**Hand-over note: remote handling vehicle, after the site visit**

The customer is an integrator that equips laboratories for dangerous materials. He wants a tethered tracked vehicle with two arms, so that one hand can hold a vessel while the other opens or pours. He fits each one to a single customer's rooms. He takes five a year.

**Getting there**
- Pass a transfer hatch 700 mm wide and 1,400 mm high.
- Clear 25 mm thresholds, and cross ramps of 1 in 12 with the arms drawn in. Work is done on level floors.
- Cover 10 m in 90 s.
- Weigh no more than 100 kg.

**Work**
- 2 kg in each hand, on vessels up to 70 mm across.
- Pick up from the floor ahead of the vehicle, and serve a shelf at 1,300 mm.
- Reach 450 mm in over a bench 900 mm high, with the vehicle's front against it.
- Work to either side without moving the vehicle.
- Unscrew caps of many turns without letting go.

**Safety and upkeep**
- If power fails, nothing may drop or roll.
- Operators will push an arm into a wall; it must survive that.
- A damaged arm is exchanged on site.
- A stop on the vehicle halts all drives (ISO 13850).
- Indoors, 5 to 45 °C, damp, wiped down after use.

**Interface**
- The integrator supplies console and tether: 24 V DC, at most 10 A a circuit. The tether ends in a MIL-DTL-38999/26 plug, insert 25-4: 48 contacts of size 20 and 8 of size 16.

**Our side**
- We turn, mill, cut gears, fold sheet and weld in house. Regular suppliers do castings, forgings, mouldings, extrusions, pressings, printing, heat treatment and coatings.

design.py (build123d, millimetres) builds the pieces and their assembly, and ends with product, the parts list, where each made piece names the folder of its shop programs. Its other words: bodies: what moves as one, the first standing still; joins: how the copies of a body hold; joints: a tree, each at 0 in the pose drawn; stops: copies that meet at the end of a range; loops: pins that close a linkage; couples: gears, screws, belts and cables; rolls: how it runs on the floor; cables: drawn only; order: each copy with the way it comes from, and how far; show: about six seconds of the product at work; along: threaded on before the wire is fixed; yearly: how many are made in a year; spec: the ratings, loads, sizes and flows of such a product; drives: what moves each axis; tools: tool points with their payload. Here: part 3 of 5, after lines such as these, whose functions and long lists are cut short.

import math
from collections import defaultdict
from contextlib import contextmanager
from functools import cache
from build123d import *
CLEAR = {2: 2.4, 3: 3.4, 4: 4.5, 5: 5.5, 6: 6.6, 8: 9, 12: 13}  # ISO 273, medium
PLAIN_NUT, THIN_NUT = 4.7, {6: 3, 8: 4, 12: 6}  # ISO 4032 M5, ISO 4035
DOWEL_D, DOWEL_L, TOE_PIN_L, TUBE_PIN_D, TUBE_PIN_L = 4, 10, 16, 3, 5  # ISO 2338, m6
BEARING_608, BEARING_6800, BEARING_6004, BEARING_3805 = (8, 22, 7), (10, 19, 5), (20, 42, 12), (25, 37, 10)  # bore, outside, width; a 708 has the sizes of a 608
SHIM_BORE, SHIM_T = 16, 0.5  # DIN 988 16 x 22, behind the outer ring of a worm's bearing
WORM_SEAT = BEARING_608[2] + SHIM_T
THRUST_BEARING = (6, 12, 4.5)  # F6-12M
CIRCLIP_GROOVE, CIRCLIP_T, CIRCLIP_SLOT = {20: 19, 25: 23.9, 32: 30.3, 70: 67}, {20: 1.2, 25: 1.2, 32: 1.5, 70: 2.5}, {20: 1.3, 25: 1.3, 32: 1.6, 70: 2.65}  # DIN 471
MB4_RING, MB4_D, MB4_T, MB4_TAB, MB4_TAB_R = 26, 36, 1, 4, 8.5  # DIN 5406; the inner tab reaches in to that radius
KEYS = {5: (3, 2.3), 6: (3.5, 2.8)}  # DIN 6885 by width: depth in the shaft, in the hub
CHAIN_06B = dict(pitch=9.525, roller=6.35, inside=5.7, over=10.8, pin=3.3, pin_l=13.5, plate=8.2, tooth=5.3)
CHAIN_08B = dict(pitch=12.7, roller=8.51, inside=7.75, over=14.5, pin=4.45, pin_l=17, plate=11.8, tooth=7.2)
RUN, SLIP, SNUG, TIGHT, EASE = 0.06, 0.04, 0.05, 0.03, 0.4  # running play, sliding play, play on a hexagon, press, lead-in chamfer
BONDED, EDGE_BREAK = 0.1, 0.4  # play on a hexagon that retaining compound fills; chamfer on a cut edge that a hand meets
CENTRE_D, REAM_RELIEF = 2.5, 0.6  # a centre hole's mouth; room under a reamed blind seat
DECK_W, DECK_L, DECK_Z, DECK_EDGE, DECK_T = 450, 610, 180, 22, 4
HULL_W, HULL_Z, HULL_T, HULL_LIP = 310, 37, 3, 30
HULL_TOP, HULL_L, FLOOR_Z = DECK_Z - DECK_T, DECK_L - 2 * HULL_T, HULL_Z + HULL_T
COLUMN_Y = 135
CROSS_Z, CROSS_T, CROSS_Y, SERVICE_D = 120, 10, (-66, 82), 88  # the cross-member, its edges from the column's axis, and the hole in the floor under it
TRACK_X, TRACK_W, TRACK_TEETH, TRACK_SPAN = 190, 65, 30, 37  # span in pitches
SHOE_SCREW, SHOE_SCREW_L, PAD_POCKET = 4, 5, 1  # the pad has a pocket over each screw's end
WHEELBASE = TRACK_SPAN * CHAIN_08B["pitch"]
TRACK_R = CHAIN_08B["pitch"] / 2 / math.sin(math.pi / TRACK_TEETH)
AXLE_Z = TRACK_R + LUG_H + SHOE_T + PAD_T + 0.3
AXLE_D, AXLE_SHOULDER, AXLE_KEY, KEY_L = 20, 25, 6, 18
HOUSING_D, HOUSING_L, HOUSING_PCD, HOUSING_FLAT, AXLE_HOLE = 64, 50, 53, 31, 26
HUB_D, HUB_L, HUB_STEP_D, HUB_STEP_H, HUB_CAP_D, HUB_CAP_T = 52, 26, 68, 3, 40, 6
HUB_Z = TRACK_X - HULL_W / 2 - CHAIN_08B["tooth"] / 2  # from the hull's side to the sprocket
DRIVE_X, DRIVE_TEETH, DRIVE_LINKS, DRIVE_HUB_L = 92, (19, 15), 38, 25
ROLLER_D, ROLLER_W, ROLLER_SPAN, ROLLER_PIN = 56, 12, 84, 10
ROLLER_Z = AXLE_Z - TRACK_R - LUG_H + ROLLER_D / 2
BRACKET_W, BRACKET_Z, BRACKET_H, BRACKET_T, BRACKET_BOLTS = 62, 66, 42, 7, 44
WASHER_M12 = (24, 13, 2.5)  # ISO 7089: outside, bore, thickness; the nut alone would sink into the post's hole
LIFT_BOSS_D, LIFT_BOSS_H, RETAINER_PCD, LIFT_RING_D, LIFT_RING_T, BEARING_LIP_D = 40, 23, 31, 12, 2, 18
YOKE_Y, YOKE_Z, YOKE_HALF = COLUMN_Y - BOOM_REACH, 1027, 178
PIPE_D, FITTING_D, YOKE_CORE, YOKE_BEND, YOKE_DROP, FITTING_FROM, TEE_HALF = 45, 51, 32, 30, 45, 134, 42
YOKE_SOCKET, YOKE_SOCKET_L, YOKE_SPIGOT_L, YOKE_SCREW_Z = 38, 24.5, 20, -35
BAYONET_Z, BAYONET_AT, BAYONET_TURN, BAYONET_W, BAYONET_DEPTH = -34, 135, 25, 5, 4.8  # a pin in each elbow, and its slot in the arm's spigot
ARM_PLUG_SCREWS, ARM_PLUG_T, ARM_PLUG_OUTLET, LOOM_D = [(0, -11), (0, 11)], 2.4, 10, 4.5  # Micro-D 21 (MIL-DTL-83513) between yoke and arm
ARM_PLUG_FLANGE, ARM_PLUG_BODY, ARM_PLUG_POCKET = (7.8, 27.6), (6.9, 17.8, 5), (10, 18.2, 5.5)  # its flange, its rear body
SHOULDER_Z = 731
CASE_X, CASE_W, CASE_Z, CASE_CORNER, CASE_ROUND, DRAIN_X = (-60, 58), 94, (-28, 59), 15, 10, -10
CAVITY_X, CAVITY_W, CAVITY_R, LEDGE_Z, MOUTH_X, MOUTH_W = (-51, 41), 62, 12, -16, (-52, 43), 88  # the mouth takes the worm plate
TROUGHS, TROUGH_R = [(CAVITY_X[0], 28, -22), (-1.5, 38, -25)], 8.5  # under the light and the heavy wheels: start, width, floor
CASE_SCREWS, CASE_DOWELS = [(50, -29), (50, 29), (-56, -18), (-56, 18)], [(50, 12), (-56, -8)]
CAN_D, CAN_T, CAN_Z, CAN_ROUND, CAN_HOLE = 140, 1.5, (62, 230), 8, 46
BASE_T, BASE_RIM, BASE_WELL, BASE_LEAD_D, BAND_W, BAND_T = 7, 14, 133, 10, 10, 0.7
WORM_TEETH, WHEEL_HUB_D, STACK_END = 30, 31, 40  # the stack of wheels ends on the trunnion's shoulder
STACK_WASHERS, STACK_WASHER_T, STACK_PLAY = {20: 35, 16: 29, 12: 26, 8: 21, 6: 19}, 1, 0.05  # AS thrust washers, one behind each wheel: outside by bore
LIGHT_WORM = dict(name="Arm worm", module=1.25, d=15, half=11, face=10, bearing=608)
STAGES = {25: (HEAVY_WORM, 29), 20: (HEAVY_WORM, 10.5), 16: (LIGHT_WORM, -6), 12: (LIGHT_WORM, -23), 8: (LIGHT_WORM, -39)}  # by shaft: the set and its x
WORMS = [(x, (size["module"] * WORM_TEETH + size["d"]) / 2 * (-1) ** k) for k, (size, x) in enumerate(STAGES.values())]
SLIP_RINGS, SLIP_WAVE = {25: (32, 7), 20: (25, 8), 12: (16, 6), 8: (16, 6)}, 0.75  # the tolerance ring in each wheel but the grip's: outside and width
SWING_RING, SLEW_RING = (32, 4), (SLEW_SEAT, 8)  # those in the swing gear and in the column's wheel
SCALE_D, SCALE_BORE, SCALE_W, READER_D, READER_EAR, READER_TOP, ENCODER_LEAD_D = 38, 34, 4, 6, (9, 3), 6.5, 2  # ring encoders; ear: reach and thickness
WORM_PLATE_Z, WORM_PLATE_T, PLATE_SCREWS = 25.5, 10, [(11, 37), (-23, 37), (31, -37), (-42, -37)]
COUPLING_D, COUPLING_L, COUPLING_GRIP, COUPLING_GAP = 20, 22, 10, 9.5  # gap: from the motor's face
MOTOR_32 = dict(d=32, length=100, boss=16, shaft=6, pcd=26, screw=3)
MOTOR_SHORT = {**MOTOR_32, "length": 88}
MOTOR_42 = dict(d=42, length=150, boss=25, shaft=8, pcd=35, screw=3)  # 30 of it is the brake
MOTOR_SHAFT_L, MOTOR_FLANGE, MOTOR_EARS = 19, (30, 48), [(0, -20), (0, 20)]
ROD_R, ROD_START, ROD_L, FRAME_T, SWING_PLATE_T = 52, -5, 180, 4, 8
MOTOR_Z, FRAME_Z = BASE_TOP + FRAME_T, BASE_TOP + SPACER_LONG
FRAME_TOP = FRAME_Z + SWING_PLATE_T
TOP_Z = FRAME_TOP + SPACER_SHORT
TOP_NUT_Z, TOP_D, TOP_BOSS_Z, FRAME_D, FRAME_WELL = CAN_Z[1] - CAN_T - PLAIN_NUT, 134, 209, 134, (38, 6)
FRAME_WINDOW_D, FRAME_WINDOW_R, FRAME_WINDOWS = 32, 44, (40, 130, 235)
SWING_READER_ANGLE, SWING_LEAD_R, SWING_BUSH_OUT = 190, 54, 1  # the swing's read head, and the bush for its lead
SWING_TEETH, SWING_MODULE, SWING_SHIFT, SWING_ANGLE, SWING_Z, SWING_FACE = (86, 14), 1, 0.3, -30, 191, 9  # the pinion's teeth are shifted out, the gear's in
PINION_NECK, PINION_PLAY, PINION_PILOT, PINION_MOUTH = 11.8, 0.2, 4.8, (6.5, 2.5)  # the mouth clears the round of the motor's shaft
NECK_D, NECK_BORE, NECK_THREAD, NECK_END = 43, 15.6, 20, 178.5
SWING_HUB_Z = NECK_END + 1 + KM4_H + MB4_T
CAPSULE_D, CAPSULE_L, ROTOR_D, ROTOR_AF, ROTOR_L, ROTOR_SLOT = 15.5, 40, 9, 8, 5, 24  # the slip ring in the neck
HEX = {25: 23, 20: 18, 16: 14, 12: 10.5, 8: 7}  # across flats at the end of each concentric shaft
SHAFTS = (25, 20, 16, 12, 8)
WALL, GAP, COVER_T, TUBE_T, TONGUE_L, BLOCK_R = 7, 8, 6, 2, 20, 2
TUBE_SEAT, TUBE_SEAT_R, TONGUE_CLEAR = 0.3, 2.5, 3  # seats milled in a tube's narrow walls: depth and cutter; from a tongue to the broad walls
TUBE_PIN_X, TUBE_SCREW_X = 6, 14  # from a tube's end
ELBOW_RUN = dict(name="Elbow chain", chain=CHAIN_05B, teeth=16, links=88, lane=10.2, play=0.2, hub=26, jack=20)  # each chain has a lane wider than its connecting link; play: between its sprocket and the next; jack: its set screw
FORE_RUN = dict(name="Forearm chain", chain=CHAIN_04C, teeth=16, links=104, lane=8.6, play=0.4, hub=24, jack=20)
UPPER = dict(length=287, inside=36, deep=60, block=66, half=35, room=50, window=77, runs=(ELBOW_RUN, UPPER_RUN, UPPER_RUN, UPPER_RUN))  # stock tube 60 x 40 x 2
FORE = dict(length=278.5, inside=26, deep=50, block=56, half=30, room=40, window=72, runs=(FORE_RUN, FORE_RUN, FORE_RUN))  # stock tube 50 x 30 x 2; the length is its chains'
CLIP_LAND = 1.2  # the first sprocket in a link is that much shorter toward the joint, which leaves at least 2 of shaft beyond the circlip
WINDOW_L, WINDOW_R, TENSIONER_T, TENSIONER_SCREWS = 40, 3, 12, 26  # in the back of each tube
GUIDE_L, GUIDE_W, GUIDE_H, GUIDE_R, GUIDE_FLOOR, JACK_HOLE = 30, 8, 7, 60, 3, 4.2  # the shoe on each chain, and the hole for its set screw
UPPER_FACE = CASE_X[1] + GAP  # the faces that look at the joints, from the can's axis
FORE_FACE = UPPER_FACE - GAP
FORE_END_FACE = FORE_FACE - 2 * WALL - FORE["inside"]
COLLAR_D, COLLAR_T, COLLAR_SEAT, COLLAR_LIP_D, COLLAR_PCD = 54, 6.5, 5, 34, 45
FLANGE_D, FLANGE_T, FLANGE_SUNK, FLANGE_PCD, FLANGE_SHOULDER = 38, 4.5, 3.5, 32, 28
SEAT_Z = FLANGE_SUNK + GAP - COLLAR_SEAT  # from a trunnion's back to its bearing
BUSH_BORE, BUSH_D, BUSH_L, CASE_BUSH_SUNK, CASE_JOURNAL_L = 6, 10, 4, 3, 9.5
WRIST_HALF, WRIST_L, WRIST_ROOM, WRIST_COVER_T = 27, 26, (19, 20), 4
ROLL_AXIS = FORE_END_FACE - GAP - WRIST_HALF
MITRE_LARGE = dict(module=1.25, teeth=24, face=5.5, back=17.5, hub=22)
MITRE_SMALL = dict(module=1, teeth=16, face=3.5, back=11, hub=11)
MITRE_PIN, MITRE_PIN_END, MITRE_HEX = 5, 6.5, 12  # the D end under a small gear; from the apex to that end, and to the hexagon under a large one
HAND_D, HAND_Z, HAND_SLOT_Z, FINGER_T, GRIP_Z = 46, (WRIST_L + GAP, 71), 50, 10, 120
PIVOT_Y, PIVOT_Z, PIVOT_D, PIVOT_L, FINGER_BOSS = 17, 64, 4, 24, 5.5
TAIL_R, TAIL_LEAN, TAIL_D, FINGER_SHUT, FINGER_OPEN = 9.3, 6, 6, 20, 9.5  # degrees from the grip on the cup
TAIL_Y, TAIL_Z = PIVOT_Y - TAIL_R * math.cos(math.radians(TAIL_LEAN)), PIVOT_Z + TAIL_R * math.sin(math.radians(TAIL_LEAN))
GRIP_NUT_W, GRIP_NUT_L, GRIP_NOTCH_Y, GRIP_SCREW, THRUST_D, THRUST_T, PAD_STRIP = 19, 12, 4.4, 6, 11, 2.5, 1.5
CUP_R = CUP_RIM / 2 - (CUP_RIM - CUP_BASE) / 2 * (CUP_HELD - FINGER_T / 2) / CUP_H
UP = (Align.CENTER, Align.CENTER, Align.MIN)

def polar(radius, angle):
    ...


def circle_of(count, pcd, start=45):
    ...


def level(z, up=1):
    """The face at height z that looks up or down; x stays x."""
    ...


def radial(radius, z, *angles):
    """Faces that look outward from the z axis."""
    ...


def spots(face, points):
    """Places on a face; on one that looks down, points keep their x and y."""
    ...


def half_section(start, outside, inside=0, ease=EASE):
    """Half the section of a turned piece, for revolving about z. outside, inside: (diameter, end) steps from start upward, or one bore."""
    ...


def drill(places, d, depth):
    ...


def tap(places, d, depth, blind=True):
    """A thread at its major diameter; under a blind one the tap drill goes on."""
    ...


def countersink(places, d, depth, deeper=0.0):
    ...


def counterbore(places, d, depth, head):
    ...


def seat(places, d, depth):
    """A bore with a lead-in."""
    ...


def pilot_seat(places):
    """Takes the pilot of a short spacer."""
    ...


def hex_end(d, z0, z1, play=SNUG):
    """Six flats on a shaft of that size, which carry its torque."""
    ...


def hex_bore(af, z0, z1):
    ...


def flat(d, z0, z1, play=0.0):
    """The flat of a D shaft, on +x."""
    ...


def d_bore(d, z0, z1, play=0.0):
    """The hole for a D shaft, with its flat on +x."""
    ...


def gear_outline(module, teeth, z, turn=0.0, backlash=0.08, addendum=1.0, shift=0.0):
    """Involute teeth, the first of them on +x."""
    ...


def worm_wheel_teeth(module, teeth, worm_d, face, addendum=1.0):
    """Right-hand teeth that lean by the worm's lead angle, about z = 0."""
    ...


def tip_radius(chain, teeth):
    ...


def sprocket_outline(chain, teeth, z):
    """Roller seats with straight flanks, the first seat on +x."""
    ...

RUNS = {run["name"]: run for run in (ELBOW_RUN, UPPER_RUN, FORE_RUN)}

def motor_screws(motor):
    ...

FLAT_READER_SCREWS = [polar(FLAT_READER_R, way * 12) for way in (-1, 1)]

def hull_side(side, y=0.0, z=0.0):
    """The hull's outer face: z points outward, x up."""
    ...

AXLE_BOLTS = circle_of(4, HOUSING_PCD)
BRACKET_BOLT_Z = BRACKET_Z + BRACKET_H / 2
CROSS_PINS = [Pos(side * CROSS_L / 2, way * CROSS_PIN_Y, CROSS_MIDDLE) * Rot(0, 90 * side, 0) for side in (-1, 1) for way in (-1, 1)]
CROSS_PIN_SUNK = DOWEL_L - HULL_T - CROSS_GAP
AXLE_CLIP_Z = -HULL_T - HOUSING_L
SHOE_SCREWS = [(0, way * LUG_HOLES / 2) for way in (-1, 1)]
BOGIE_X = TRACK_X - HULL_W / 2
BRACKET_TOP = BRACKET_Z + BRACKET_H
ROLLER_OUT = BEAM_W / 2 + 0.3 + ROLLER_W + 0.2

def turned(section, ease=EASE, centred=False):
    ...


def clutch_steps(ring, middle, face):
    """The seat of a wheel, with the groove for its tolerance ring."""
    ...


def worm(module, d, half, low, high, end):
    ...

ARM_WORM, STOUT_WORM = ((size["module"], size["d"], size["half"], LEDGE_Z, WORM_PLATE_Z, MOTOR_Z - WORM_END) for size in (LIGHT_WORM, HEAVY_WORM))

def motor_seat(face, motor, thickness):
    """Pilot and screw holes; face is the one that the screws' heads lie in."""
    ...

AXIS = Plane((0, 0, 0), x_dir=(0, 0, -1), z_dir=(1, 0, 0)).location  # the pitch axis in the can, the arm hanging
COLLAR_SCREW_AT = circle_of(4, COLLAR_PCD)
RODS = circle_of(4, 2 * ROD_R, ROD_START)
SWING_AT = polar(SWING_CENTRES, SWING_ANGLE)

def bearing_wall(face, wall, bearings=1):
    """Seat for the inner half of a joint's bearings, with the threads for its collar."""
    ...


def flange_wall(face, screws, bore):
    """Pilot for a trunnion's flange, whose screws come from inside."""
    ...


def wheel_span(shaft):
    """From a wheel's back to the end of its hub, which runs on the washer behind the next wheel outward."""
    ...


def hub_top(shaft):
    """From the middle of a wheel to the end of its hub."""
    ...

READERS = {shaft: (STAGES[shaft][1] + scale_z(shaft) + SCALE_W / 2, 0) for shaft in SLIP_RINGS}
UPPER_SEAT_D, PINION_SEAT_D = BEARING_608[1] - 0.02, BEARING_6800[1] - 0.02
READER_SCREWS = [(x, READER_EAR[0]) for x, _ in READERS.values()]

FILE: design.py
@cache
def make_shoulder_case():
    """Five worms stand in its bays, and their wheels turn in the troughs between, packed with EP grease; a plug shuts the drain.
    Each worm's stack is gauged against the shelf, and shimmed from 0.1 to 1 under its lower bearing to an end play of 0 to 0.05."""
    with BuildPart() as case:
        with BuildSketch(Plane.XY.offset(CASE_Z[0])):
            with Locations((sum(CASE_X) / 2, 0)):
                RectangleRounded(CASE_X[1] - CASE_X[0], CASE_W, CASE_CORNER)
        extrude(amount=CASE_Z[1] - CASE_Z[0])
        with BuildSketch(Plane.YZ) as side:
            with Locations((0, sum(CASE_Z) / 2)):
                Rectangle(CASE_W, CASE_Z[1] - CASE_Z[0])
            fillet(side.vertices().group_by(Axis.Y)[0], CASE_ROUND)
        extrude(amount=CAN_D, both=True, mode=Mode.INTERSECT)
        rooms = [(MOUTH_X, MOUTH_W, WORM_PLATE_Z, CAVITY_R), (CAVITY_X, CAVITY_W, LEDGE_Z, CAVITY_R), *(((x, CAVITY_X[1]), width, floor, TROUGH_R) for x, width, floor in TROUGHS)]
        for (start, end), width, floor, corner in rooms:
            with BuildSketch(Plane.XY.offset(floor)):
                with Locations(((start + end) / 2, 0)):
                    RectangleRounded(end - start, width, corner)
            extrude(amount=CASE_Z[1] - floor, mode=Mode.SUBTRACT)
        with BuildSketch(Plane.XY.offset(LEDGE_Z)):
            for x, y in WORMS:
                SlotCenterPoint((x, y / 2), (x, y), 2 * CAVITY_R)
        extrude(amount=WORM_PLATE_Z - LEDGE_Z, mode=Mode.SUBTRACT)
        chamfer(case.faces().sort_by(Axis.Z)[-1].inner_wires()[0].edges(), EASE)
        seat(spots(level(LEDGE_Z), WORMS), BEARING_608[1], WORM_SEAT)
        drill(spots(level(LEDGE_Z), WORMS), SHIM_BORE, WORM_SEAT + 0.5)
        bearing_wall(AXIS * level(CASE_X[1]), CASE_X[1] - CAVITY_X[1], 2)
        drill([AXIS * level(CAVITY_X[0])], BUSH_D, CASE_BUSH_SUNK)
        drill([AXIS * level(CAVITY_X[0])], BUSH_D - 0.2, CASE_BUSH_SUNK + REAM_RELIEF)
        tap(spots(level(CASE_Z[1]), CASE_SCREWS), 4, 11)
        tap(spots(level(WORM_PLATE_Z), PLATE_SCREWS), 5, 11.5)
        drill(spots(level(CASE_Z[1]), CASE_DOWELS), DOWEL_D, DOWEL_L / 2)
        drill(spots(level(CASE_Z[1]), CASE_DOWELS), DOWEL_D - 0.2, DOWEL_L / 2 + REAM_RELIEF)
        tap([Pos(DRAIN_X, 0) * level(CASE_Z[0], -1)], 6, 8, blind=False)
    return case.part


CASE_BUSH_SECTION = (-CASE_BUSH_SUNK, [(BUSH_D + TIGHT, 0), (STACK_WASHERS[BUSH_BORE], wheel_span(SHAFTS[-1])[0] - STACK_WASHER_T - STACK_PLAY - CAVITY_X[0])], BUSH_BORE)


@cache
def make_case_bush():
    """Its flange lies on the case's wall and takes the thrust of the stack of wheels; it is faced to leave that 0.25 of end play."""
    return turned(CASE_BUSH_SECTION, 0.2)


@cache
def make_worm_plate():
    """The case's mouth leads it, with the upper bearings in it, onto the worms' chamfered ends; it takes their thrust, and carries the encoders' heads."""
    with BuildPart() as plate:
        with BuildSketch():
            with Locations((sum(MOUTH_X) / 2, 0)):
                RectangleRounded(MOUTH_X[1] - MOUTH_X[0] - 0.1, MOUTH_W - 0.1, CAVITY_R)
        extrude(amount=WORM_PLATE_T)
        top = level(WORM_PLATE_T)
        seat(spots(level(0, -1), WORMS), UPPER_SEAT_D, BEARING_608[2])
        drill(spots(top, WORMS), BEARING_LIP_D, WORM_PLATE_T)
        countersink(spots(top, PLATE_SCREWS), 5, WORM_PLATE_T)
        drill(spots(top, READERS.values()), READER_D, WORM_PLATE_T)
        tap(spots(top, READER_SCREWS), 3, WORM_PLATE_T, blind=False)
    return plate.part


CAN_BASE_SECTION = (0, [(CAN_D, CAN_Z[0] - CASE_Z[1]), (CAN_D - 2 * CAN_T - 0.2, BASE_RIM)], [(0, BASE_T), (BASE_WELL, BASE_RIM)])
EAR_SCREWS = [(x + u, y + v) for x, y in WORMS for u, v in MOTOR_EARS]


@cache
def make_can_base():
    """Each coupling and motor goes in on its own, from above."""
    with BuildPart() as base:
        revolve(half_section(*CAN_BASE_SECTION), Axis.Z)
        top = level(BASE_T)
        for points, d in ((WORMS, COUPLING_D + 1), ([(0, 0)], BASE_LEAD_D), (CASE_DOWELS, DOWEL_D + 0.05)):
            drill(spots(top, points), d, BASE_T)
        countersink(spots(top, CASE_SCREWS), 4, BASE_T)
        for points, d in ((EAR_SCREWS, 3), (RODS, 5)):
            tap(spots(top, points), d, BASE_T, blind=False)
    return base.part


@cache
def make_motor_flange():
    """Screwed to a motor on the bench; two countersunk screws beside the motor centre it on the base."""
    width, length = MOTOR_FLANGE
    with BuildPart() as flange:
        with BuildSketch() as outline:
            half = [(3.5, -length / 2), (width / 2, -10), (width / 2, 10), (3.5, length / 2)]
            Polygon(*half, *[(-x, -y) for x, y in half], align=None)
            fillet(outline.vertices(), 3)
        extrude(amount=FRAME_T)
        motor_seat(level(0, -1), MOTOR_SHORT, FRAME_T)
        countersink(spots(level(FRAME_T), MOTOR_EARS), 3, FRAME_T)
    return flange.part


SWING_READER = Rot(0, 0, SWING_READER_ANGLE)


@cache
def make_swing_plate():
    """Braces the four rods and carries the swing motor, the pinion's lower bearing and the read head; its slot turns the slip ring's rotor, and passes the plugs."""
    top = level(SWING_PLATE_T)
    with BuildPart() as plate:
        with BuildSketch():
            Circle(FRAME_D / 2)
            SlotOverall(ROTOR_SLOT, ROTOR_AF + 0.4, mode=Mode.SUBTRACT)
            with Locations(*[polar(FRAME_WINDOW_R, angle) for angle in FRAME_WINDOWS]):
                Circle(FRAME_WINDOW_D / 2, mode=Mode.SUBTRACT)
        extrude(amount=SWING_PLATE_T)
        drill([top], *FRAME_WELL)
        drill(spots(top, RODS), CLEAR[5], SWING_PLATE_T)
        pilot_seat(spots(top, RODS))
        motor = top * Pos(SWING_AT)
        seat([motor], BEARING_6800[1], BEARING_6800[2])
        drill([motor], MOTOR_SHORT["boss"], SWING_PLATE_T)
        drill(spots(motor, motor_screws(MOTOR_SHORT)), CLEAR[3], SWING_PLATE_T)
        tap(spots(top * SWING_READER, FLAT_READER_SCREWS), 3, SWING_PLATE_T, blind=False)
        drill([top * SWING_READER * Pos(SWING_LEAD_R, 0)], BASE_LEAD_D, SWING_PLATE_T)
    return plate.part


CAN_TOP_SECTION = (TOP_BOSS_Z, [(COLLAR_D + 2, TOP_Z), (TOP_D, TOP_NUT_Z), (COLLAR_D + 2, CAN_Z[1] - CAN_T)],
                   [(BEARING_3805[1], TOP_BOSS_Z + 2 * BEARING_3805[2] - COLLAR_SEAT), (COLLAR_LIP_D, CAN_Z[1] - CAN_T)])


@cache
def make_can_top():
    """The whole arm hangs from this plate, by four nuts under the can; the nuts on the can hold only the can. It carries the pinion's upper bearing."""
    with BuildPart() as top:
        revolve(half_section(*CAN_TOP_SECTION), Axis.Z)
        tap(spots(level(TOP_BOSS_Z, -1), COLLAR_SCREW_AT), 3, 6.5)
        drill(spots(level(TOP_NUT_Z), RODS), CLEAR[5], TOP_NUT_Z - TOP_Z)
        pilot_seat(spots(level(TOP_Z, -1), RODS))
        seat(spots(level(TOP_Z, -1), [SWING_AT]), PINION_SEAT_D, BEARING_6800[2])
        drill(spots(level(TOP_NUT_Z), [SWING_AT]), MOTOR_SHORT["boss"], TOP_NUT_Z - TOP_Z)
    return top.part


@cache
def make_can():
    """Spun cover; z = 0 is the inside of its top, and it opens toward +z."""
    height, r = CAN_Z[1] - CAN_Z[0] - CAN_T, CAN_D / 2
    with BuildPart() as can:
        with BuildSketch(Plane.XZ) as section:
            Polygon((CAN_HOLE / 2, -CAN_T), (r, -CAN_T), (r, height), (r - CAN_T, height), (r - CAN_T, 0), (CAN_HOLE / 2, 0), align=None)
            fillet(section.vertices().group_by(Axis.Y)[0].sort_by(Axis.X)[-1], CAN_ROUND)
            fillet(section.vertices().group_by(Axis.Y)[1].sort_by(Axis.X)[-1], CAN_ROUND - CAN_T)
        revolve(axis=Axis.Z)
        drill(spots(level(0), [(x, -y) for x, y in RODS]), 6, CAN_T)
    return can.part


SWING_SEAT = TOP_BOSS_Z - COLLAR_SEAT
NECK_TOP = YOKE_Z - YOKE_DROP - SHOULDER_Z
SPIGOT_TOP = NECK_TOP + YOKE_SPIGOT_L
SWING_HEX_Z, TAB_SLOT = SWING_HUB_Z + 2, MB4_TAB + 0.2

SWING_SPINDLE_SECTION = (NECK_END, [(NECK_THREAD, SWING_HUB_Z), (NECK_THREAD - 1.6, SWING_HEX_Z), (BEARING_3805[0], SWING_SEAT + 2 * BEARING_3805[2]), (FLANGE_SHOULDER, CAN_Z[1] - 0.5),
                                    (NECK_D, NECK_TOP), (YOKE_SOCKET - SLIP, SPIGOT_TOP)], NECK_BORE)
BAYONET_FLOOR = Rot(0, 0, BAYONET_AT + BAYONET_TURN / 2) * Plane((YOKE_SOCKET / 2 - BAYONET_DEPTH, 0, YOKE_Z + BAYONET_Z - SHOULDER_Z - 0.4), x_dir=(0, 1, 0), z_dir=(1, 0, 0)).location
BAYONET_HALF = round((YOKE_SOCKET / 2 + FITTING_D / 2 - DOWEL_L) / 2 * math.sin(math.radians(BAYONET_TURN / 2)), 1)


@cache
def make_swing_spindle():
    """Hangs on the yoke's pin by its bayonet slot, one way only, until two screws fix it. The slip ring is bonded in its bore.
    M20 x 1 for a KM4 nut, slotted for the tab of its MB4 washer; the pocket on top takes the rear body of the Micro-D receptacle."""
    with BuildPart() as spindle:
        revolve(half_section(*SWING_SPINDLE_SECTION), Axis.Z)
        hex_end(25, SWING_HEX_Z, SWING_SEAT + 0.2)
        with Locations((0, 0, SWING_HUB_Z + 0.5)):
            Box(NECK_THREAD, TAB_SLOT, NECK_THREAD, align=(Align.MIN, Align.CENTER, Align.MAX), mode=Mode.SUBTRACT)
        with BuildSketch(Plane.XY.offset(SPIGOT_TOP)):
            RectangleRounded(*ARM_PLUG_POCKET[:2], 1.55)
        extrude(amount=-ARM_PLUG_POCKET[2], mode=Mode.SUBTRACT)
        with BuildSketch(Plane(BAYONET_FLOOR)):
            SlotCenterToCenter(2 * BAYONET_HALF, BAYONET_W)
            SlotCenterPoint((BAYONET_HALF, YOKE_SPIGOT_L / 2), (BAYONET_HALF, 0), BAYONET_W)
        extrude(amount=BAYONET_DEPTH, mode=Mode.SUBTRACT)
        tap(spots(level(SPIGOT_TOP), ARM_PLUG_SCREWS), 2, 4.5)
        tap(radial(YOKE_SOCKET / 2, YOKE_Z + YOKE_SCREW_Z - SHOULDER_Z, 90, 270), 5, 13, blind=False)
    return spindle.part


SWING_CLIP_Z = SWING_Z + SWING_FACE
SWING_HUB_SECTION = (SWING_HUB_Z, [(SCALE_BORE - SLIP, SWING_Z), *clutch_steps(SWING_RING, SWING_Z + SWING_FACE / 2, SWING_FACE),
                                   (CIRCLIP_GROOVE[SWING_RING[0]], SWING_CLIP_Z + CIRCLIP_SLOT[SWING_RING[0]]), (SWING_RING[0] - SLIP, SWING_SEAT - 0.6), (FLANGE_SHOULDER + 0.8, SWING_SEAT)])


@cache
def make_swing_hub():
    """The nut clamps it against the bearings. The encoder's ring sits on its flange, and the gear on a tolerance ring between that flange and a circlip."""
    with BuildPart() as hub:
        revolve(half_section(*SWING_HUB_SECTION, ease=0.2), Axis.Z)
        hex_bore(HEX[25], SWING_HUB_Z, SWING_SEAT)
    return hub.part


@cache
def make_swing_gear():
    """It slips on its hub at 18 N m, which is 2.9 N m at the gearhead."""
    with BuildPart() as gear:
        extrude(gear_outline(SWING_MODULE, SWING_TEETH[0], 0, shift=-SWING_SHIFT), amount=SWING_FACE, dir=(0, 0, 1))
        seat([level(SWING_FACE), level(0, -1)], SWING_RING[0], SWING_FACE)
    return gear.part


PINION_FOOT, PINION_SOCKET = FRAME_TOP - BEARING_6800[2], FRAME_Z + MOTOR_SHAFT_L + 0.5
PINION_TEETH = (SWING_Z - 0.5, SWING_CLIP_Z + 0.5)
PINION_SECTION = (PINION_FOOT, [(BEARING_6800[0], FRAME_TOP), (PINION_NECK, TOP_Z - PINION_PLAY), (BEARING_6800[0], TOP_Z + BEARING_6800[2])], PINION_PILOT)


@cache
def make_swing_pinion():
    """It runs in two bearings of its own, which take the mesh's 450 N; the motor's D shaft lies loose in its foot, and only turns it."""
    with BuildPart() as pinion:
        revolve(half_section(*PINION_SECTION, ease=0.3), Axis.Z)
        extrude(gear_outline(SWING_MODULE, SWING_TEETH[1], PINION_TEETH[0], shift=SWING_SHIFT), amount=PINION_TEETH[1] - PINION_TEETH[0], dir=(0, 0, 1))
        drill([level(PINION_TEETH[1])], PINION_PILOT, PINION_TEETH[1] - PINION_TEETH[0])
        drill([level(PINION_FOOT, -1)], *PINION_MOUTH)
        d_bore(MOTOR_SHORT["shaft"], PINION_FOOT, PINION_SOCKET, RUN)
    return pinion.part


@cache
def make_arm_worm():
    return worm(*ARM_WORM)


@cache
def make_heavy_worm():
    return worm(*STOUT_WORM)


def light_teeth():
    worm_wheel_teeth(LIGHT_WORM["module"], WORM_TEETH, LIGHT_WORM["d"], LIGHT_WORM["face"])


@cache
def make_worm_wheel():
    """The grip's wheel sits straight on its shaft."""
    with BuildPart() as wheel:
        light_teeth()
        revolve(half_section(0, [(WHEEL_HUB_D, hub_top(16))]), Axis.Z)
        hex_bore(HEX[16], -LIGHT_WORM["face"] / 2, hub_top(16))
    return wheel.part


@cache
def make_slip_wheel():
    """For roll and wrist; it is pressed over a tolerance ring, and lies between its hub's flange and a thrust washer."""
    with BuildPart() as wheel:
        light_teeth()
        seat([level(way * LIGHT_WORM["face"] / 2, way) for way in (-1, 1)], SLIP_RINGS[12][0], LIGHT_WORM["face"])
    return wheel.part


def wheel_hub_section(shaft):
    face = STAGES[shaft][0]["face"]
    return -face / 2, [*clutch_steps(SLIP_RINGS[shaft], 0, face), (SCALE_BORE - SLIP, hub_top(shaft))]


@cache
def make_wheel_hub(shaft):
    """The tolerance ring in its groove lets it slip in the wheel when the arm is forced; the encoder's ring on its flange stays true to the joint."""
    with BuildPart() as hub:
        revolve(half_section(*wheel_hub_section(shaft), ease=0.2), Axis.Z)
        hex_bore(HEX[shaft], wheel_hub_section(shaft)[0], hub_top(shaft))
    return hub.part


# ================================================================ joints and links
COLLAR_SECTION = (0, [(COLLAR_D, COLLAR_T)], [(BEARING_3805[1], COLLAR_SEAT), (COLLAR_LIP_D, COLLAR_T)])


@cache
def make_joint_collar():
    """The bright ring between two links; it holds the outer half of the bearing."""
    with BuildPart() as collar:
        revolve(half_section(*COLLAR_SECTION, ease=0.3), Axis.Z)
        countersink(spots(level(COLLAR_T), COLLAR_SCREW_AT), 3, COLLAR_T)
    return collar.part


def chain_z(link, k):
    """The middle of a link's k-th chain, from the face of the end block."""
    lanes = [run["lane"] for run in link["runs"]]
    return WALL + (link["inside"] - sum(lanes)) / 2 + sum(lanes[:k]) + lanes[k] / 2


def hub_span(link, k, face, way=1):
    """The two faces of the sprocket for a link's k-th chain, in a block that stands on face and reaches that way."""
    run = link["runs"][k]
    half = (run["lane"] - run["play"]) / 2
    return tuple(face + way * (chain_z(link, k) + z) for z in (CLIP_LAND * (k == 0) - half, half))[::way]


TRUNNION_BACK = UPPER_FACE + FLANGE_SUNK
TRUNNIONS = {  # bearings, size of the hexagon end, bore, where the hexagon starts and ends, screws in the flange
    "shoulder": (2, 25, 20, *(TRUNNION_BACK - x for x in wheel_span(25)[::-1]), 6),
    "elbow": (1, 20, 16, *hub_span(UPPER, 0, FLANGE_SUNK + GAP), 4),
    "wrist": (1, 16, 12, *hub_span(FORE, 0, FLANGE_SUNK + GAP), 4),
    "roll": (1, 12, GRIP_SCREW, HAND_Z[0] + FLANGE_SUNK - MITRE_LARGE["back"], HAND_Z[0] + FLANGE_SUNK - MITRE_HEX, 4),
}


def trunnion_section(joint):
    bearings, shaft, bore, start, end, _ = TRUNNIONS[joint]
    d, clip = BEARING_3805[0], SEAT_Z + bearings * BEARING_3805[2]
    tip = [(d, end)] if shaft == d else [(d, start), (shaft - RUN, end)]
    return 0, [(FLANGE_D - SLIP, FLANGE_T), (FLANGE_SHOULDER, SEAT_Z), (d, clip), (CIRCLIP_GROOVE[d], clip + CIRCLIP_SLOT[d]), *tip], bore


@cache
def make_trunnion(joint):
    """Screwed to the link that it carries; the inner shafts run through it."""
    _, shaft, _, start, end, screws = TRUNNIONS[joint]
    with BuildPart() as trunnion:
        revolve(half_section(*trunnion_section(joint), ease=0.2), Axis.Z)
        hex_end(shaft, start, end, BONDED if joint == "roll" else SNUG)
        tap(spots(level(FLANGE_T), circle_of(screws, FLANGE_PCD, 180 / screws)), 3, FLANGE_T, blind=False)
    return trunnion.part


def sleeve_ends(joint, d):
    """The two ends of a concentric shaft, each as (from, to) along the pitch axes, counted from the can's axis."""
    k = SHAFTS.index(d)
    if joint == "shoulder":
        return wheel_span(d), hub_span(UPPER, k - 1, UPPER_FACE)
    if joint == "elbow":
        return hub_span(FORE, k - 2, FORE_FACE, -1), hub_span(UPPER, k - 1, UPPER_FACE)
    mitre = (MITRE_HEX, MITRE_LARGE["back"]) if d == 12 else (MITRE_PIN_END, MITRE_SMALL["back"])
    return tuple(ROLL_AXIS + z for z in mitre), hub_span(FORE, k - 2, FORE_END_FACE)


def sleeve_section(joint, d):
    """Steel and bronze run in each other by turns; the innermost is solid, with journals for the end bushes."""
    (start, inner), (_, end) = sleeve_ends(joint, d)
    if d > SHAFTS[-1]:
        return start, [(d - RUN, end)], d - 4
    journal = BUSH_BORE - RUN
    top = [(d - RUN, end), (journal, end + BUSH_L)]
    if joint == "wrist":
        return start, [(MITRE_PIN - SLIP, inner), *top]
    return start - (CASE_JOURNAL_L if joint == "shoulder" else BUSH_L), [(journal, start), *top]


@cache
def make_sleeve(joint, d):
    with BuildPart() as sleeve:
        revolve(half_section(*sleeve_section(joint, d), ease=0.2), Axis.Z)
        inner, outer = sleeve_ends(joint, d)
        hex_end(d, *outer)
        if (joint, d) == ("wrist", 8):
            flat(MITRE_PIN, *inner, SLIP)
        else:
            hex_end(d, *inner, BONDED if joint == "wrist" else SNUG)
    return sleeve.part


def sprocket_section(run, shaft):
    """+z looks at the joint."""
    half, end = run["chain"]["tooth"] / 2, (run["lane"] - run["play"]) / 2
    first = (run, shaft) in ((ELBOW_RUN, TRUNNIONS["elbow"][1]), (FORE_RUN, TRUNNIONS["wrist"][1]))
    return -end, [(run["hub"], -half), (2 * tip_radius(run["chain"], run["teeth"]), half), (run["hub"], end - CLIP_LAND * first)]


@cache
def make_arm_sprocket(chain, shaft):
    """It slides onto its hexagon as far as the shoulder; the next sprocket, or the cover, keeps it there."""
    run = RUNS[chain]
    start = sprocket_section(run, shaft)[0]
    with BuildPart() as sprocket:
        revolve(half_section(*sprocket_section(run, shaft), ease=0.3), Axis.Z)
        extrude(sprocket_outline(run["chain"], run["teeth"], start), amount=-2 * start, dir=(0, 0, 1), mode=Mode.INTERSECT)
        hex_bore(HEX[shaft], start, -start)
    return sprocket.part


def cover_screws(link):
    return [(x * (link["half"] - 6), y * (link["block"] / 2 - 4.5)) for x in (-1, 1) for y in (-1, 1)]


def tube_screws(link, y):
    """Two on each narrow side, in a block's frame, at y from the middle."""
    return [Pos(link["half"] + TUBE_SCREW_X, way * y, WALL + link["inside"] * f) * Rot(-90 * way, 0, 0) for way in (-1, 1) for f in (0.25, 0.75)]


def tube_pins(link, y):
    """One dowel on each narrow side, which takes the shear off the screws."""
    return [Pos(link["half"] + TUBE_PIN_X, way * y, WALL + link["inside"] / 2) * Rot(-90 * way, 0, 0) for way in (-1, 1)]


def tube_seat(link):
    """From the middle of a tube to the seat in its narrow wall."""
    return link["deep"] / 2 - TUBE_T + TUBE_SEAT


def tube_ends(link):
    return Pos(), Pos(link["length"], 0) * Rot(0, 0, 180)


def end_block(link, flange=None):
    """z = 0 looks at the joint, two tongues on +x enter the tube's seats, and a cover shuts the sprockets in."""
    top, half, tongue = WALL + link["inside"], link["half"], tube_seat(link) - RUN / 2
    with BuildPart() as block:
        with BuildSketch():
            RectangleRounded(2 * half, link["block"], BLOCK_R)
        extrude(amount=top)
        with BuildSketch(Plane.XY.offset(WALL + TONGUE_CLEAR)) as tongues:
            with Locations((half, 0)):
                Rectangle(TONGUE_L, 2 * tongue, align=(Align.MIN, Align.CENTER))
            chamfer(tongues.vertices().group_by(Axis.X)[-1], 2 * EASE)
        extrude(amount=link["inside"] - 2 * TONGUE_CLEAR)
        with BuildSketch(Plane.XY.offset(WALL)):
            SlotCenterPoint((half + TONGUE_L, 0), (0, 0), link["room"])
        extrude(amount=link["inside"], mode=Mode.SUBTRACT)
        if flange:
            flange_wall(level(0, -1), TRUNNIONS[flange][-1], TRUNNIONS[flange][2] + 2)
        else:
            bearing_wall(level(0, -1), WALL)
        tap(spots(level(top), cover_screws(link)), 3, 7)
        tap(tube_screws(link, tongue), 3, 5, blind=False)
        drill(tube_pins(link, tongue), TUBE_PIN_D, 5)
    return block.part


@cache
def make_upper_arm_root():
    return end_block(UPPER, "shoulder")


@cache
def make_upper_arm_end():
    return end_block(UPPER)


@cache
def make_forearm_root():
    return end_block(FORE, "elbow")


@cache
def make_forearm_end():
    return end_block(FORE)


def link_cover(link):
    with BuildPart() as cover:
        with BuildSketch():
            RectangleRounded(2 * link["half"], link["block"], BLOCK_R)
        extrude(amount=COVER_T)
        seat([level(0, -1)], BUSH_D, BUSH_L + 0.5)
        countersink(spots(level(COVER_T), cover_screws(link)), 3, COVER_T)
    return cover.part


@cache
def make_upper_arm_cover():
    return link_cover(UPPER)


@cache
def make_forearm_cover():
    return link_cover(FORE)


def tensioner_screws(link, proud=0):
    """Two in each side of the tensioner, whose outer face lies on y = 0; proud is the tube's wall."""
    sides = (level(WALL - proud, -1), level(WALL + link["inside"] + proud))
    return [Pos(way * TENSIONER_SCREWS / 2, -TENSIONER_T / 2) * side for side in sides for way in (-1, 1)]


def window(link):
    """In the narrow side of a tube, with y outward."""
    return Pos(link["window"], link["deep"] / 2)


def link_tube(link):
    """In the root block's frame; both blocks butt on its faced ends, and touch only its milled seats.
    The chains are closed through the window on +y, which the tensioner then shuts."""
    with BuildPart() as tube:
        with BuildSketch(Plane.YZ.offset(link["half"])):
            with Locations((0, WALL + link["inside"] / 2)):
                Rectangle(link["deep"], link["inside"] + 2 * TUBE_T)
                Rectangle(link["deep"] - 2 * TUBE_T, link["inside"], mode=Mode.SUBTRACT)
        extrude(amount=link["length"] - 2 * link["half"])
        with BuildSketch(Plane.XZ.offset(-link["deep"] / 2)):
            with Locations((link["window"], WALL + link["inside"] / 2)):
                RectangleRounded(WINDOW_L, link["inside"], WINDOW_R)
        extrude(amount=TUBE_T, mode=Mode.SUBTRACT)
        for end in tube_ends(link):
            with BuildSketch(Plane(end * Plane.YZ.offset(link["half"]).location)):
                with Locations(*[(way * (tube_seat(link) - TUBE_SEAT_R), WALL + link["inside"] / 2) for way in (-1, 1)]):
                    SlotOverall(link["inside"] - 0.4, 2 * TUBE_SEAT_R, rotation=90)
            extrude(amount=TONGUE_L + 0.5, mode=Mode.SUBTRACT)
            drill([end * at for at in tube_screws(link, link["deep"] / 2)], CLEAR[3], TUBE_T)
            drill([end * at for at in tube_pins(link, link["deep"] / 2)], TUBE_PIN_D, TUBE_T)
        countersink([window(link) * at for at in tensioner_screws(link, TUBE_T)], 3, TUBE_T)
    return tube.part


def tensioner(link):
    """One set screw for each chain pushes its shoe in, which takes up 0.6 to 0.7% of stretch; in the upper arm the next longer screw takes up 1%."""
    with BuildPart() as bar:
        with BuildSketch(Plane.XZ):
            with Locations((0, WALL + link["inside"] / 2)):
                RectangleRounded(WINDOW_L - 0.2, link["inside"] - 0.1, WINDOW_R)
        extrude(amount=TENSIONER_T)
        tap([Pos(0, 0, chain_z(link, k)) * Rot(-90, 0, 0) for k in range(len(link["runs"]))], 4, TENSIONER_T, blind=False)
        tap(tensioner_screws(link), 3, 7.5)
    return bar.part


@cache
def make_upper_arm_tensioner():
    return tensioner(UPPER)


@cache
def make_forearm_tensioner():
    return tensioner(FORE)


@cache
def make_chain_shoe():
    """The crown of its face lies on the origin; its set screw comes from +y."""
    with BuildPart() as shoe:
        with BuildSketch():
            Rectangle(GUIDE_L, GUIDE_H, align=(Align.CENTER, Align.MIN))
            with Locations((0, GUIDE_R)):
                Circle(GUIDE_R, mode=Mode.INTERSECT)
        extrude(amount=GUIDE_W / 2, both=True)
        drill([Pos(0, GUIDE_H) * Rot(-90, 0, 0)], JACK_HOLE, GUIDE_H - GUIDE_FLOOR)
    return shoe.part


@cache
def make_upper_arm_tube():
    return link_tube(UPPER)


@cache
def make_forearm_tube():
    return link_tube(FORE)


# ================================================================ wrist and hand
WRIST_FLOOR = WRIST_COVER_T - WRIST_HALF
WRIST_SCREWS = [(x * (WRIST_L - 4.2), y * (WRIST_HALF - 4.2)) for x in (-1, 1) for y in (-1, 1)]
TO_HAND = Rot(0, 90, 0)


@cache
def make_wrist_block():
    """z is the pitch axis, x the roll axis; both mitre pairs lie inside."""
    with BuildPart() as block:
        with BuildSketch(Plane.XY.offset(WRIST_FLOOR)):
            RectangleRounded(2 * WRIST_L, 2 * WRIST_HALF, BLOCK_R)
        extrude(amount=WRIST_HALF - WRIST_FLOOR)
        with BuildSketch(Plane.XY.offset(WRIST_FLOOR)):
            RectangleRounded(2 * WRIST_ROOM[0], 2 * WRIST_ROOM[1], 7)
        extrude(amount=WRIST_HALF - WALL - WRIST_FLOOR, mode=Mode.SUBTRACT)
        flange_wall(level(WRIST_HALF), 4, TRUNNIONS["wrist"][2] + 2)
        bearing_wall(TO_HAND * level(WRIST_L), 15)
        tap(spots(level(WRIST_FLOOR, -1), WRIST_SCREWS), 3, 5)
    return block.part


@cache
def make_wrist_cover():
    with BuildPart() as cover:
        with BuildSketch():
            RectangleRounded(2 * WRIST_L, 2 * WRIST_HALF, BLOCK_R)
        extrude(amount=WRIST_COVER_T)
        countersink(spots(level(WRIST_COVER_T), WRIST_SCREWS), 3, WRIST_COVER_T)
    return cover.part


THRUST_Z = HAND_Z[0] + FLANGE_SUNK
RACE_Z = THRUST_Z + THRUST_T
HAND_SECTION = (HAND_Z[0], [(HAND_D, HAND_Z[1])], [(FLANGE_D, THRUST_Z), (THRUST_BEARING[1] + 0.2, RACE_Z + THRUST_BEARING[2]), (GRIP_SCREW + 0.4, HAND_Z[1])])
HAND_SCREW_L = 35


@cache
def make_hand():
    """The nut slides and both fingers swing in the slot across its face."""
    with BuildPart() as hand:
        revolve(half_section(*HAND_SECTION, ease=0.5), Axis.Z)
        with Locations((0, 0, HAND_SLOT_Z)):
            Box(FINGER_T + 0.1, HAND_D, HAND_D, align=UP, mode=Mode.SUBTRACT)
        counterbore(spots(level(HAND_Z[1]), circle_of(4, FLANGE_PCD)), 3, HAND_Z[1] - THRUST_Z, HAND_Z[1] - THRUST_Z + FLANGE_T - HAND_SCREW_L)
        drill([Pos(HAND_D / 2, way * PIVOT_Y, PIVOT_Z) * Rot(0, 90, 0) for way in (-1, 1)], PIVOT_D, HAND_D)
    return hand.part


def tail_rise(angle):
    """How far the nut goes out when the fingers open by that angle."""
    return round(PIVOT_Z + TAIL_R * math.sin(math.radians(TAIL_LEAN + angle)) - TAIL_Z, 2)


STOP_NUT_Z = TAIL_Z + GRIP_NUT_L / 2 + tail_rise(FINGER_OPEN)
GRIP_SCREW_END = round(STOP_NUT_Z + THIN_NUT[GRIP_SCREW] + 0.5)
GRIP_SCREW_SECTION = (MITRE_PIN_END, [(MITRE_PIN - SLIP, MITRE_SMALL["back"]), (GRIP_SCREW - RUN, THRUST_Z + 0.1), (THRUST_D, RACE_Z), (GRIP_SCREW, HAND_SLOT_Z - 2), (GRIP_SCREW - 1.4, HAND_SLOT_Z),
                                      (GRIP_SCREW, GRIP_SCREW_END)])


@cache
def make_grip_screw():
    """Its collar pulls on a thrust ball bearing in the hand; the flat takes the mitre gear's torque, and a nut on its end stops the hand opening."""
    with BuildPart() as screw:
        add(turned(GRIP_SCREW_SECTION, 0.2, centred=True))
        flat(MITRE_PIN, MITRE_PIN_END, MITRE_SMALL["back"], SLIP)
    return screw.part


@cache
def make_grip_nut():
    """The fingers' tails lie in its two notches."""
    with BuildPart() as nut:
        with BuildSketch(Plane.YZ) as side:
            Rectangle(GRIP_NUT_W, GRIP_NUT_L)
            with Locations(*[(way * (GRIP_NOTCH_Y + 5), 0) for way in (-1, 1)]):
                RectangleRounded(10, TAIL_D + RUN, 1.6, mode=Mode.SUBTRACT)
        extrude(amount=FINGER_T / 2, both=True)
        tap([level(GRIP_NUT_L / 2)], GRIP_SCREW, GRIP_NUT_L, blind=False)
    return nut.part


FINGER_TIP, FINGER_BLADE, FINGER_WRAP = (30, 148), 3, (-42, 23)  # the tip of the pad; the angles between which it lies on the cup


def on_cup(off, angle):
    """A point of a finger, so far off the cup."""
    x, y = polar(CUP_R + off, angle)
    return x, GRIP_Z + y


def finger_face(off):
    """The pad's face, or the line so far behind it."""
    start, end = FINGER_WRAP
    ThreePointArc(on_cup(off, start), on_cup(off, 0), on_cup(off, end))
    Line(on_cup(off, end), (FINGER_TIP[0] + off, FINGER_TIP[1]))


@cache
def make_finger_pad():
    """Rubber strip, as it lies bonded on the finger"""
    with BuildPart() as pad:
        with BuildSketch():
            with BuildLine():
                for off in (0, PAD_STRIP):
                    finger_face(off)
                Line(on_cup(0, FINGER_WRAP[0]), on_cup(PAD_STRIP, FINGER_WRAP[0]))
                Line(FINGER_TIP, (FINGER_TIP[0] + PAD_STRIP, FINGER_TIP[1]))
            make_face()
        extrude(amount=FINGER_T / 2, both=True)
    return pad.part


@cache
def make_finger():
    """Drawn on the cup: x is across the hand, y along it, and the pivot is parallel to z."""
    tip, back = FINGER_TIP, PAD_STRIP + FINGER_BLADE
    with BuildPart() as finger:
        with BuildSketch() as outline:
            with BuildLine():
                finger_face(PAD_STRIP)
                Polyline(on_cup(PAD_STRIP, FINGER_WRAP[0]), (10, 82), (PIVOT_Y - 3.5, PIVOT_Z + 8), (PIVOT_Y - 3.5, PIVOT_Z), (PIVOT_Y + FINGER_BOSS - 0.5, PIVOT_Z), (29, 86), on_cup(back + 0.5, -18))
                ThreePointArc(on_cup(back + 0.5, -18), on_cup(back + 0.3, 5), (tip[0] + back + 0.3, GRIP_Z + 13))
                Polyline((tip[0] + back + 0.3, GRIP_Z + 13), (tip[0] + back + 1, tip[1] - 1), (tip[0] + PAD_STRIP, tip[1]))
            make_face()
            with Locations((PIVOT_Y, PIVOT_Z)):
                Circle(FINGER_BOSS)
            SlotCenterPoint(((PIVOT_Y + TAIL_Y) / 2, (PIVOT_Z + TAIL_Z) / 2), (TAIL_Y, TAIL_Z), 4.2)
            with Locations((TAIL_Y, TAIL_Z)):
                Circle(TAIL_D / 2)
            with Locations((PIVOT_Y, PIVOT_Z)):
                Circle((PIVOT_D + 0.05) / 2, mode=Mode.SUBTRACT)
        extrude(amount=FINGER_T / 2, both=True)
    return finger.part


# ================================================================ assembly: every copy with its body, in the order in which it goes in
PLACES, BODIES, STEPS = defaultdict(list), defaultdict(list, hull=[]), [[]]
JOINS, JOINTS, STOPS, LOOPS, COUPLES, DRIVES, TOOLS, WHEELS, CABLES = ([] for _ in range(9))
WORLD, ON, UNDER = Location(), (0, 0, 1), (0, 0, -1)


def point(frame, *at):
    return [round(v, 3) for v in (frame * Pos(*at or (0, 0, 0))).position]


def heading(frame, way=ON):
    return [round(v, 6) for v in (frame * Pos(way)).position - frame.position]


def place(piece, body, frame):
    PLACES[piece].append(frame)
    BODIES[body].append(f"{piece}-{len(PLACES[piece])}")
    return BODIES[body][-1]


def put(copies, frame, way=ON, travel=30, **how):
    """A step of the order; way, or each move of a path, is given in the frame."""
    if "path" in how:
        how["path"] = [heading(frame, move) for move in how["path"]]
    elif "in_place" not in how:
        how = {"from": heading(frame, way), "travel": travel, **how}
    STEPS[-1].append({"put": copies, **how})


def fit(piece, body, frame, way=ON, travel=30, join=None, **how):
    name = place(piece, body, frame)
    put([name], frame, way, travel, **how)
    if join:
        JOINS.append([name, *join])
    return name


def fit_all(piece, body, frames, travel=30, way=ON):
    """Copies that come from the same side go in together."""
    sides = defaultdict(list)
    for frame in frames:
        sides[tuple(round(v, 4) for v in heading(frame, way))].append((place(piece, body, frame), frame))
    for copies in sides.values():
        put([name for name, _ in copies], copies[0][1], way, travel)
    return [name for copies in sides.values() for name, _ in copies]


def screws(kind, d, length, body, frames):
    return fit_all(f"{kind} screw M{d}x{length}", body, frames, length + 2)


def unit(fixed, moving, way=ON, travel=30, **how):
    """A bought unit; each of its two parts is (piece, body, frame)."""
    names = [place(*fixed), place(*moving)]
    put(names, fixed[2], way, travel, **how)
    return names


def bearing(size, outer, inner, frame, way=ON, travel=20):
    return unit((f"Bearing {size} outer ring", outer, frame), (f"Bearing {size} inner ring", inner, frame), way, travel)


def gearmotor(name, body, rotor, frame, turned, travel=25):
    return unit((f"{name} gearmotor", body, frame), (f"{name} gearmotor shaft", rotor, turned), UNDER, travel)


@contextmanager
def aside(name, frame, way=ON, travel=30, **how):
    STEPS.append([])
    yield
    steps = STEPS.pop()
    STEPS[-1].append({"group": name, "steps": steps})
    put([f"@{name}"], frame, way, travel, **how)


def joint(name, on, frame, kind="hinge", way=ON, **more):
    """Each body carries the name of the joint that moves it."""
    JOINTS.append({"name": name, "type": kind, "on": on, "moves": name, "at": point(frame), "axis": heading(frame, way), **more})


def couple(follows, drive, between, **how):
    COUPLES.append({"follows": follows, "drive": drive, "between": between, **how})


def drive(name, by, rated, speed, peak=1.2, **more):
    """The peak is what the motor's current limit lets through."""
    DRIVES.append({"joint": name, "by": by, "rated": rated, "peak": round(peak * rated, 1), "speed": speed, **more})


def worm_mesh(worm_axis, wheel, teeth):
    """The worm turned so that its groove takes the wheel's teeth, and its degrees for one of the wheel."""
    def turn(frame):
        seen = worm_axis.inverse() * frame
        centre, tooth = seen.position, Vector(heading(seen, (1, 0, 0)))
        return math.degrees(math.atan2(centre.Y, centre.X) - teeth * math.atan2(tooth.Z, -tooth.dot(centre.normalized())))
    step = (turn(wheel * Rot(0, 0, 1)) - turn(wheel) + 180) % 360 - 180
    return worm_axis * Rot(0, 0, turn(wheel)), round(step)


def bolted_motor(name, body, rotor, motor, turned, face, screw_l):
    """A gearmotor screwed to its plate."""
    pair = gearmotor(name, body, rotor, motor, turned)
    screws("Countersunk", 3, screw_l, body, [face * Pos(p) for p in motor_screws(MOTOR_42 if name == "Lift" else MOTOR_32)])
    return pair


# ---------------------------------------------------------------- hull and tracks
COLUMN = Pos(0, COLUMN_Y)
SIDES = {"left": -1, "right": 1}


def across(x, y, z):
    """z points to the right, x to the rear, y up."""
    return Plane((x, y, z), x_dir=(0, 1, 0), z_dir=(1, 0, 0)).location


def on_rear_plate(at):
    return Pos(at[0], DECK_L / 2, at[1]) * Rot(-90, 0, 0)


def build_hull():
    tub = fit("Hull tub", "hull", WORLD)
    member = fit("Cross member", "hull", COLUMN * level(CROSS_Z), (0, 1, 0), 260, (tub, "weld"))
    for at in CROSS_PINS:
        fit("Dowel pin", "hull", COLUMN * level(CROSS_Z) * at * level(-CROSS_PIN_SUNK), travel=12, join=(member, "press"))
    fit("Front plate", "hull", Pos(0, -HULL_L / 2) * Rot(90, 0, 0), join=(tub, "weld"))
    fit("Rear plate", "hull", Pos(0, DECK_L / 2) * Rot(90, 0, 0), UNDER, join=(tub, "weld"))


def build_axle(side, y, body, driven):
    """Housing from inside, axle and track sprocket from outside."""
    frame = hull_side(side, y, AXLE_Z)
    housing = frame * Pos(0, 0, -HULL_T) * Rot(0, 0, 90 + 90 * side)
    with aside(f"{body} housing", frame, path=[(0, 0, -60), (0, -side * 16, 0), (150, 0, 0)]):
        fit("Axle housing", "hull", housing)
        bearing(6004, "hull", body, housing * Pos(0, 0, -BEARING_6004[2]))
        bearing(6004, "hull", body, housing * Pos(0, 0, -HOUSING_L), UNDER)
    fit_all("Housing bolt", "hull", spots(frame, AXLE_BOLTS), 14)
    shaft = fit("Drive axle" if driven else "Idler axle", body, frame, travel=95)
    fit("Circlip 20", body, frame * Pos(0, 0, AXLE_CLIP_Z - CIRCLIP_T[AXLE_D]), UNDER, 40, (shaft, "snap"))
    key(body, frame, AXLE_D, AXLE_KEY, HUB_Z + HUB_L / 2)
    sprocket = fit("Track sprocket", body, frame * Pos(0, 0, HUB_Z))
    fit("Hub cap", body, frame * Pos(0, 0, HUB_Z + HUB_L))
    screws("Countersunk", 8, 16, body, [frame * Pos(0, 0, HUB_Z + HUB_L + HUB_CAP_T)])
    joint(body, "hull", across(side * TRACK_X, y, AXLE_Z))
    return frame, sprocket


def key(body, frame, d, width, z):
    fit(f"Key {width}", body, frame * radial(d / 2 - KEYS[width][0], z, 0)[0], travel=8)


def chain_wheel(teeth, body, frame, d, width):
    """A stock sprocket, its key and its set screw; the teeth are centred on the frame."""
    key(body, frame, d, width, CHAIN_06B["tooth"] / 2 - DRIVE_HUB_L / 2)
    sprocket = fit(f"Drive sprocket {teeth}", body, frame, UNDER if d == AXLE_D else ON)
    screws("Set", 5, 8, body, [frame * radial(d / 2 - KEYS[width][0] + width + 8, -15, 0)[0]])
    return sprocket

def build_bogie(name, side):
    beam_at = across(side * TRACK_X, 0, ROLLER_Z)
    bracket = Pos(side * HULL_W / 2, 0, BRACKET_Z) * Rot(0, 0, 90 - 90 * side)
    with aside(f"{name} bogie", bracket, (1, 0, 0), 40):
        beam = fit("Bogie beam", "hull", beam_at)
        for end, x in (("front", -ROLLER_SPAN / 2), ("rear", ROLLER_SPAN / 2)):
            pin = beam_at * Pos(x, 0)
            fit("Roller pin", "hull", pin, travel=55, join=(beam, "press"))
            for way in (-1, 1):
                body, face = f"{name} {end} {'outer' if way == side else 'inner'} roller", pin * level(way * ROLLER_OUT, way)
                fit("Roller", body, face * Pos(0, 0, -0.2 - ROLLER_W))
                fit("E-clip", "hull", face, (-1, 0, 0), 14, (f"Roller pin-{len(PLACES['Roller pin'])}", "snap"))
                joint(body, "hull", pin)
        fit("Bogie post", "hull", Pos(side * TRACK_X, 0))
        with aside(f"{name} bracket", WORLD, travel=64):
            fit("Bogie bracket", "hull", bracket)
            fit("Bogie spacer", "hull", bracket * Pos(BOGIE_X, 0, BRACKET_T), (1, 0, 0))
        fit("Washer M12", "hull", Pos(side * TRACK_X, 0, BRACKET_TOP), travel=20)
        fit("Thin nut M12", "hull", Pos(side * TRACK_X, 0, BRACKET_TOP + WASHER_M12[2]), travel=20)
    bolts = [hull_side(side, way * BRACKET_BOLTS / 2, BRACKET_BOLT_Z) for way in (-1, 1)]
    screws("Cap", 6, 20, "hull", [at * level(BRACKET_T) for at in bolts])
    for at in bolts:
        fit("Nut M6", "hull", at * level(-HULL_T, -1), path=[(0, 0, 40), (110, 0, 0)])


def shoe_screws(side, lug):
    """They come in from the side, between sprocket and bogie, and go along the inside of the loop."""
    under = lug * level((CHAIN_08B["inside"] - CHAIN_08B["over"]) / 4, -1)
    lifted = (under * level(SHOE_SCREW_L + 3)).position
    x, y, z = lifted
    lane, gate = AXLE_Z + math.copysign(0.75 * TRACK_R, z - AXLE_Z), math.copysign(WHEELBASE / 4, y)
    bend = Vector(x, math.copysign(WHEELBASE / 2, y), lane) if abs(y) > WHEELBASE / 2 else Vector(x, gate, z)
    stops = [under.position, lifted, bend, Vector(x, gate, lane), Vector(x + side * TRACK_W, gate, lane)]
    pair = [place(f"Button screw M{SHOE_SCREW}x{SHOE_SCREW_L}", "hull", under * Pos(p)) for p in SHOE_SCREWS]
    put(pair, WORLD, path=[b - a for a, b in zip(stops, stops[1:])])
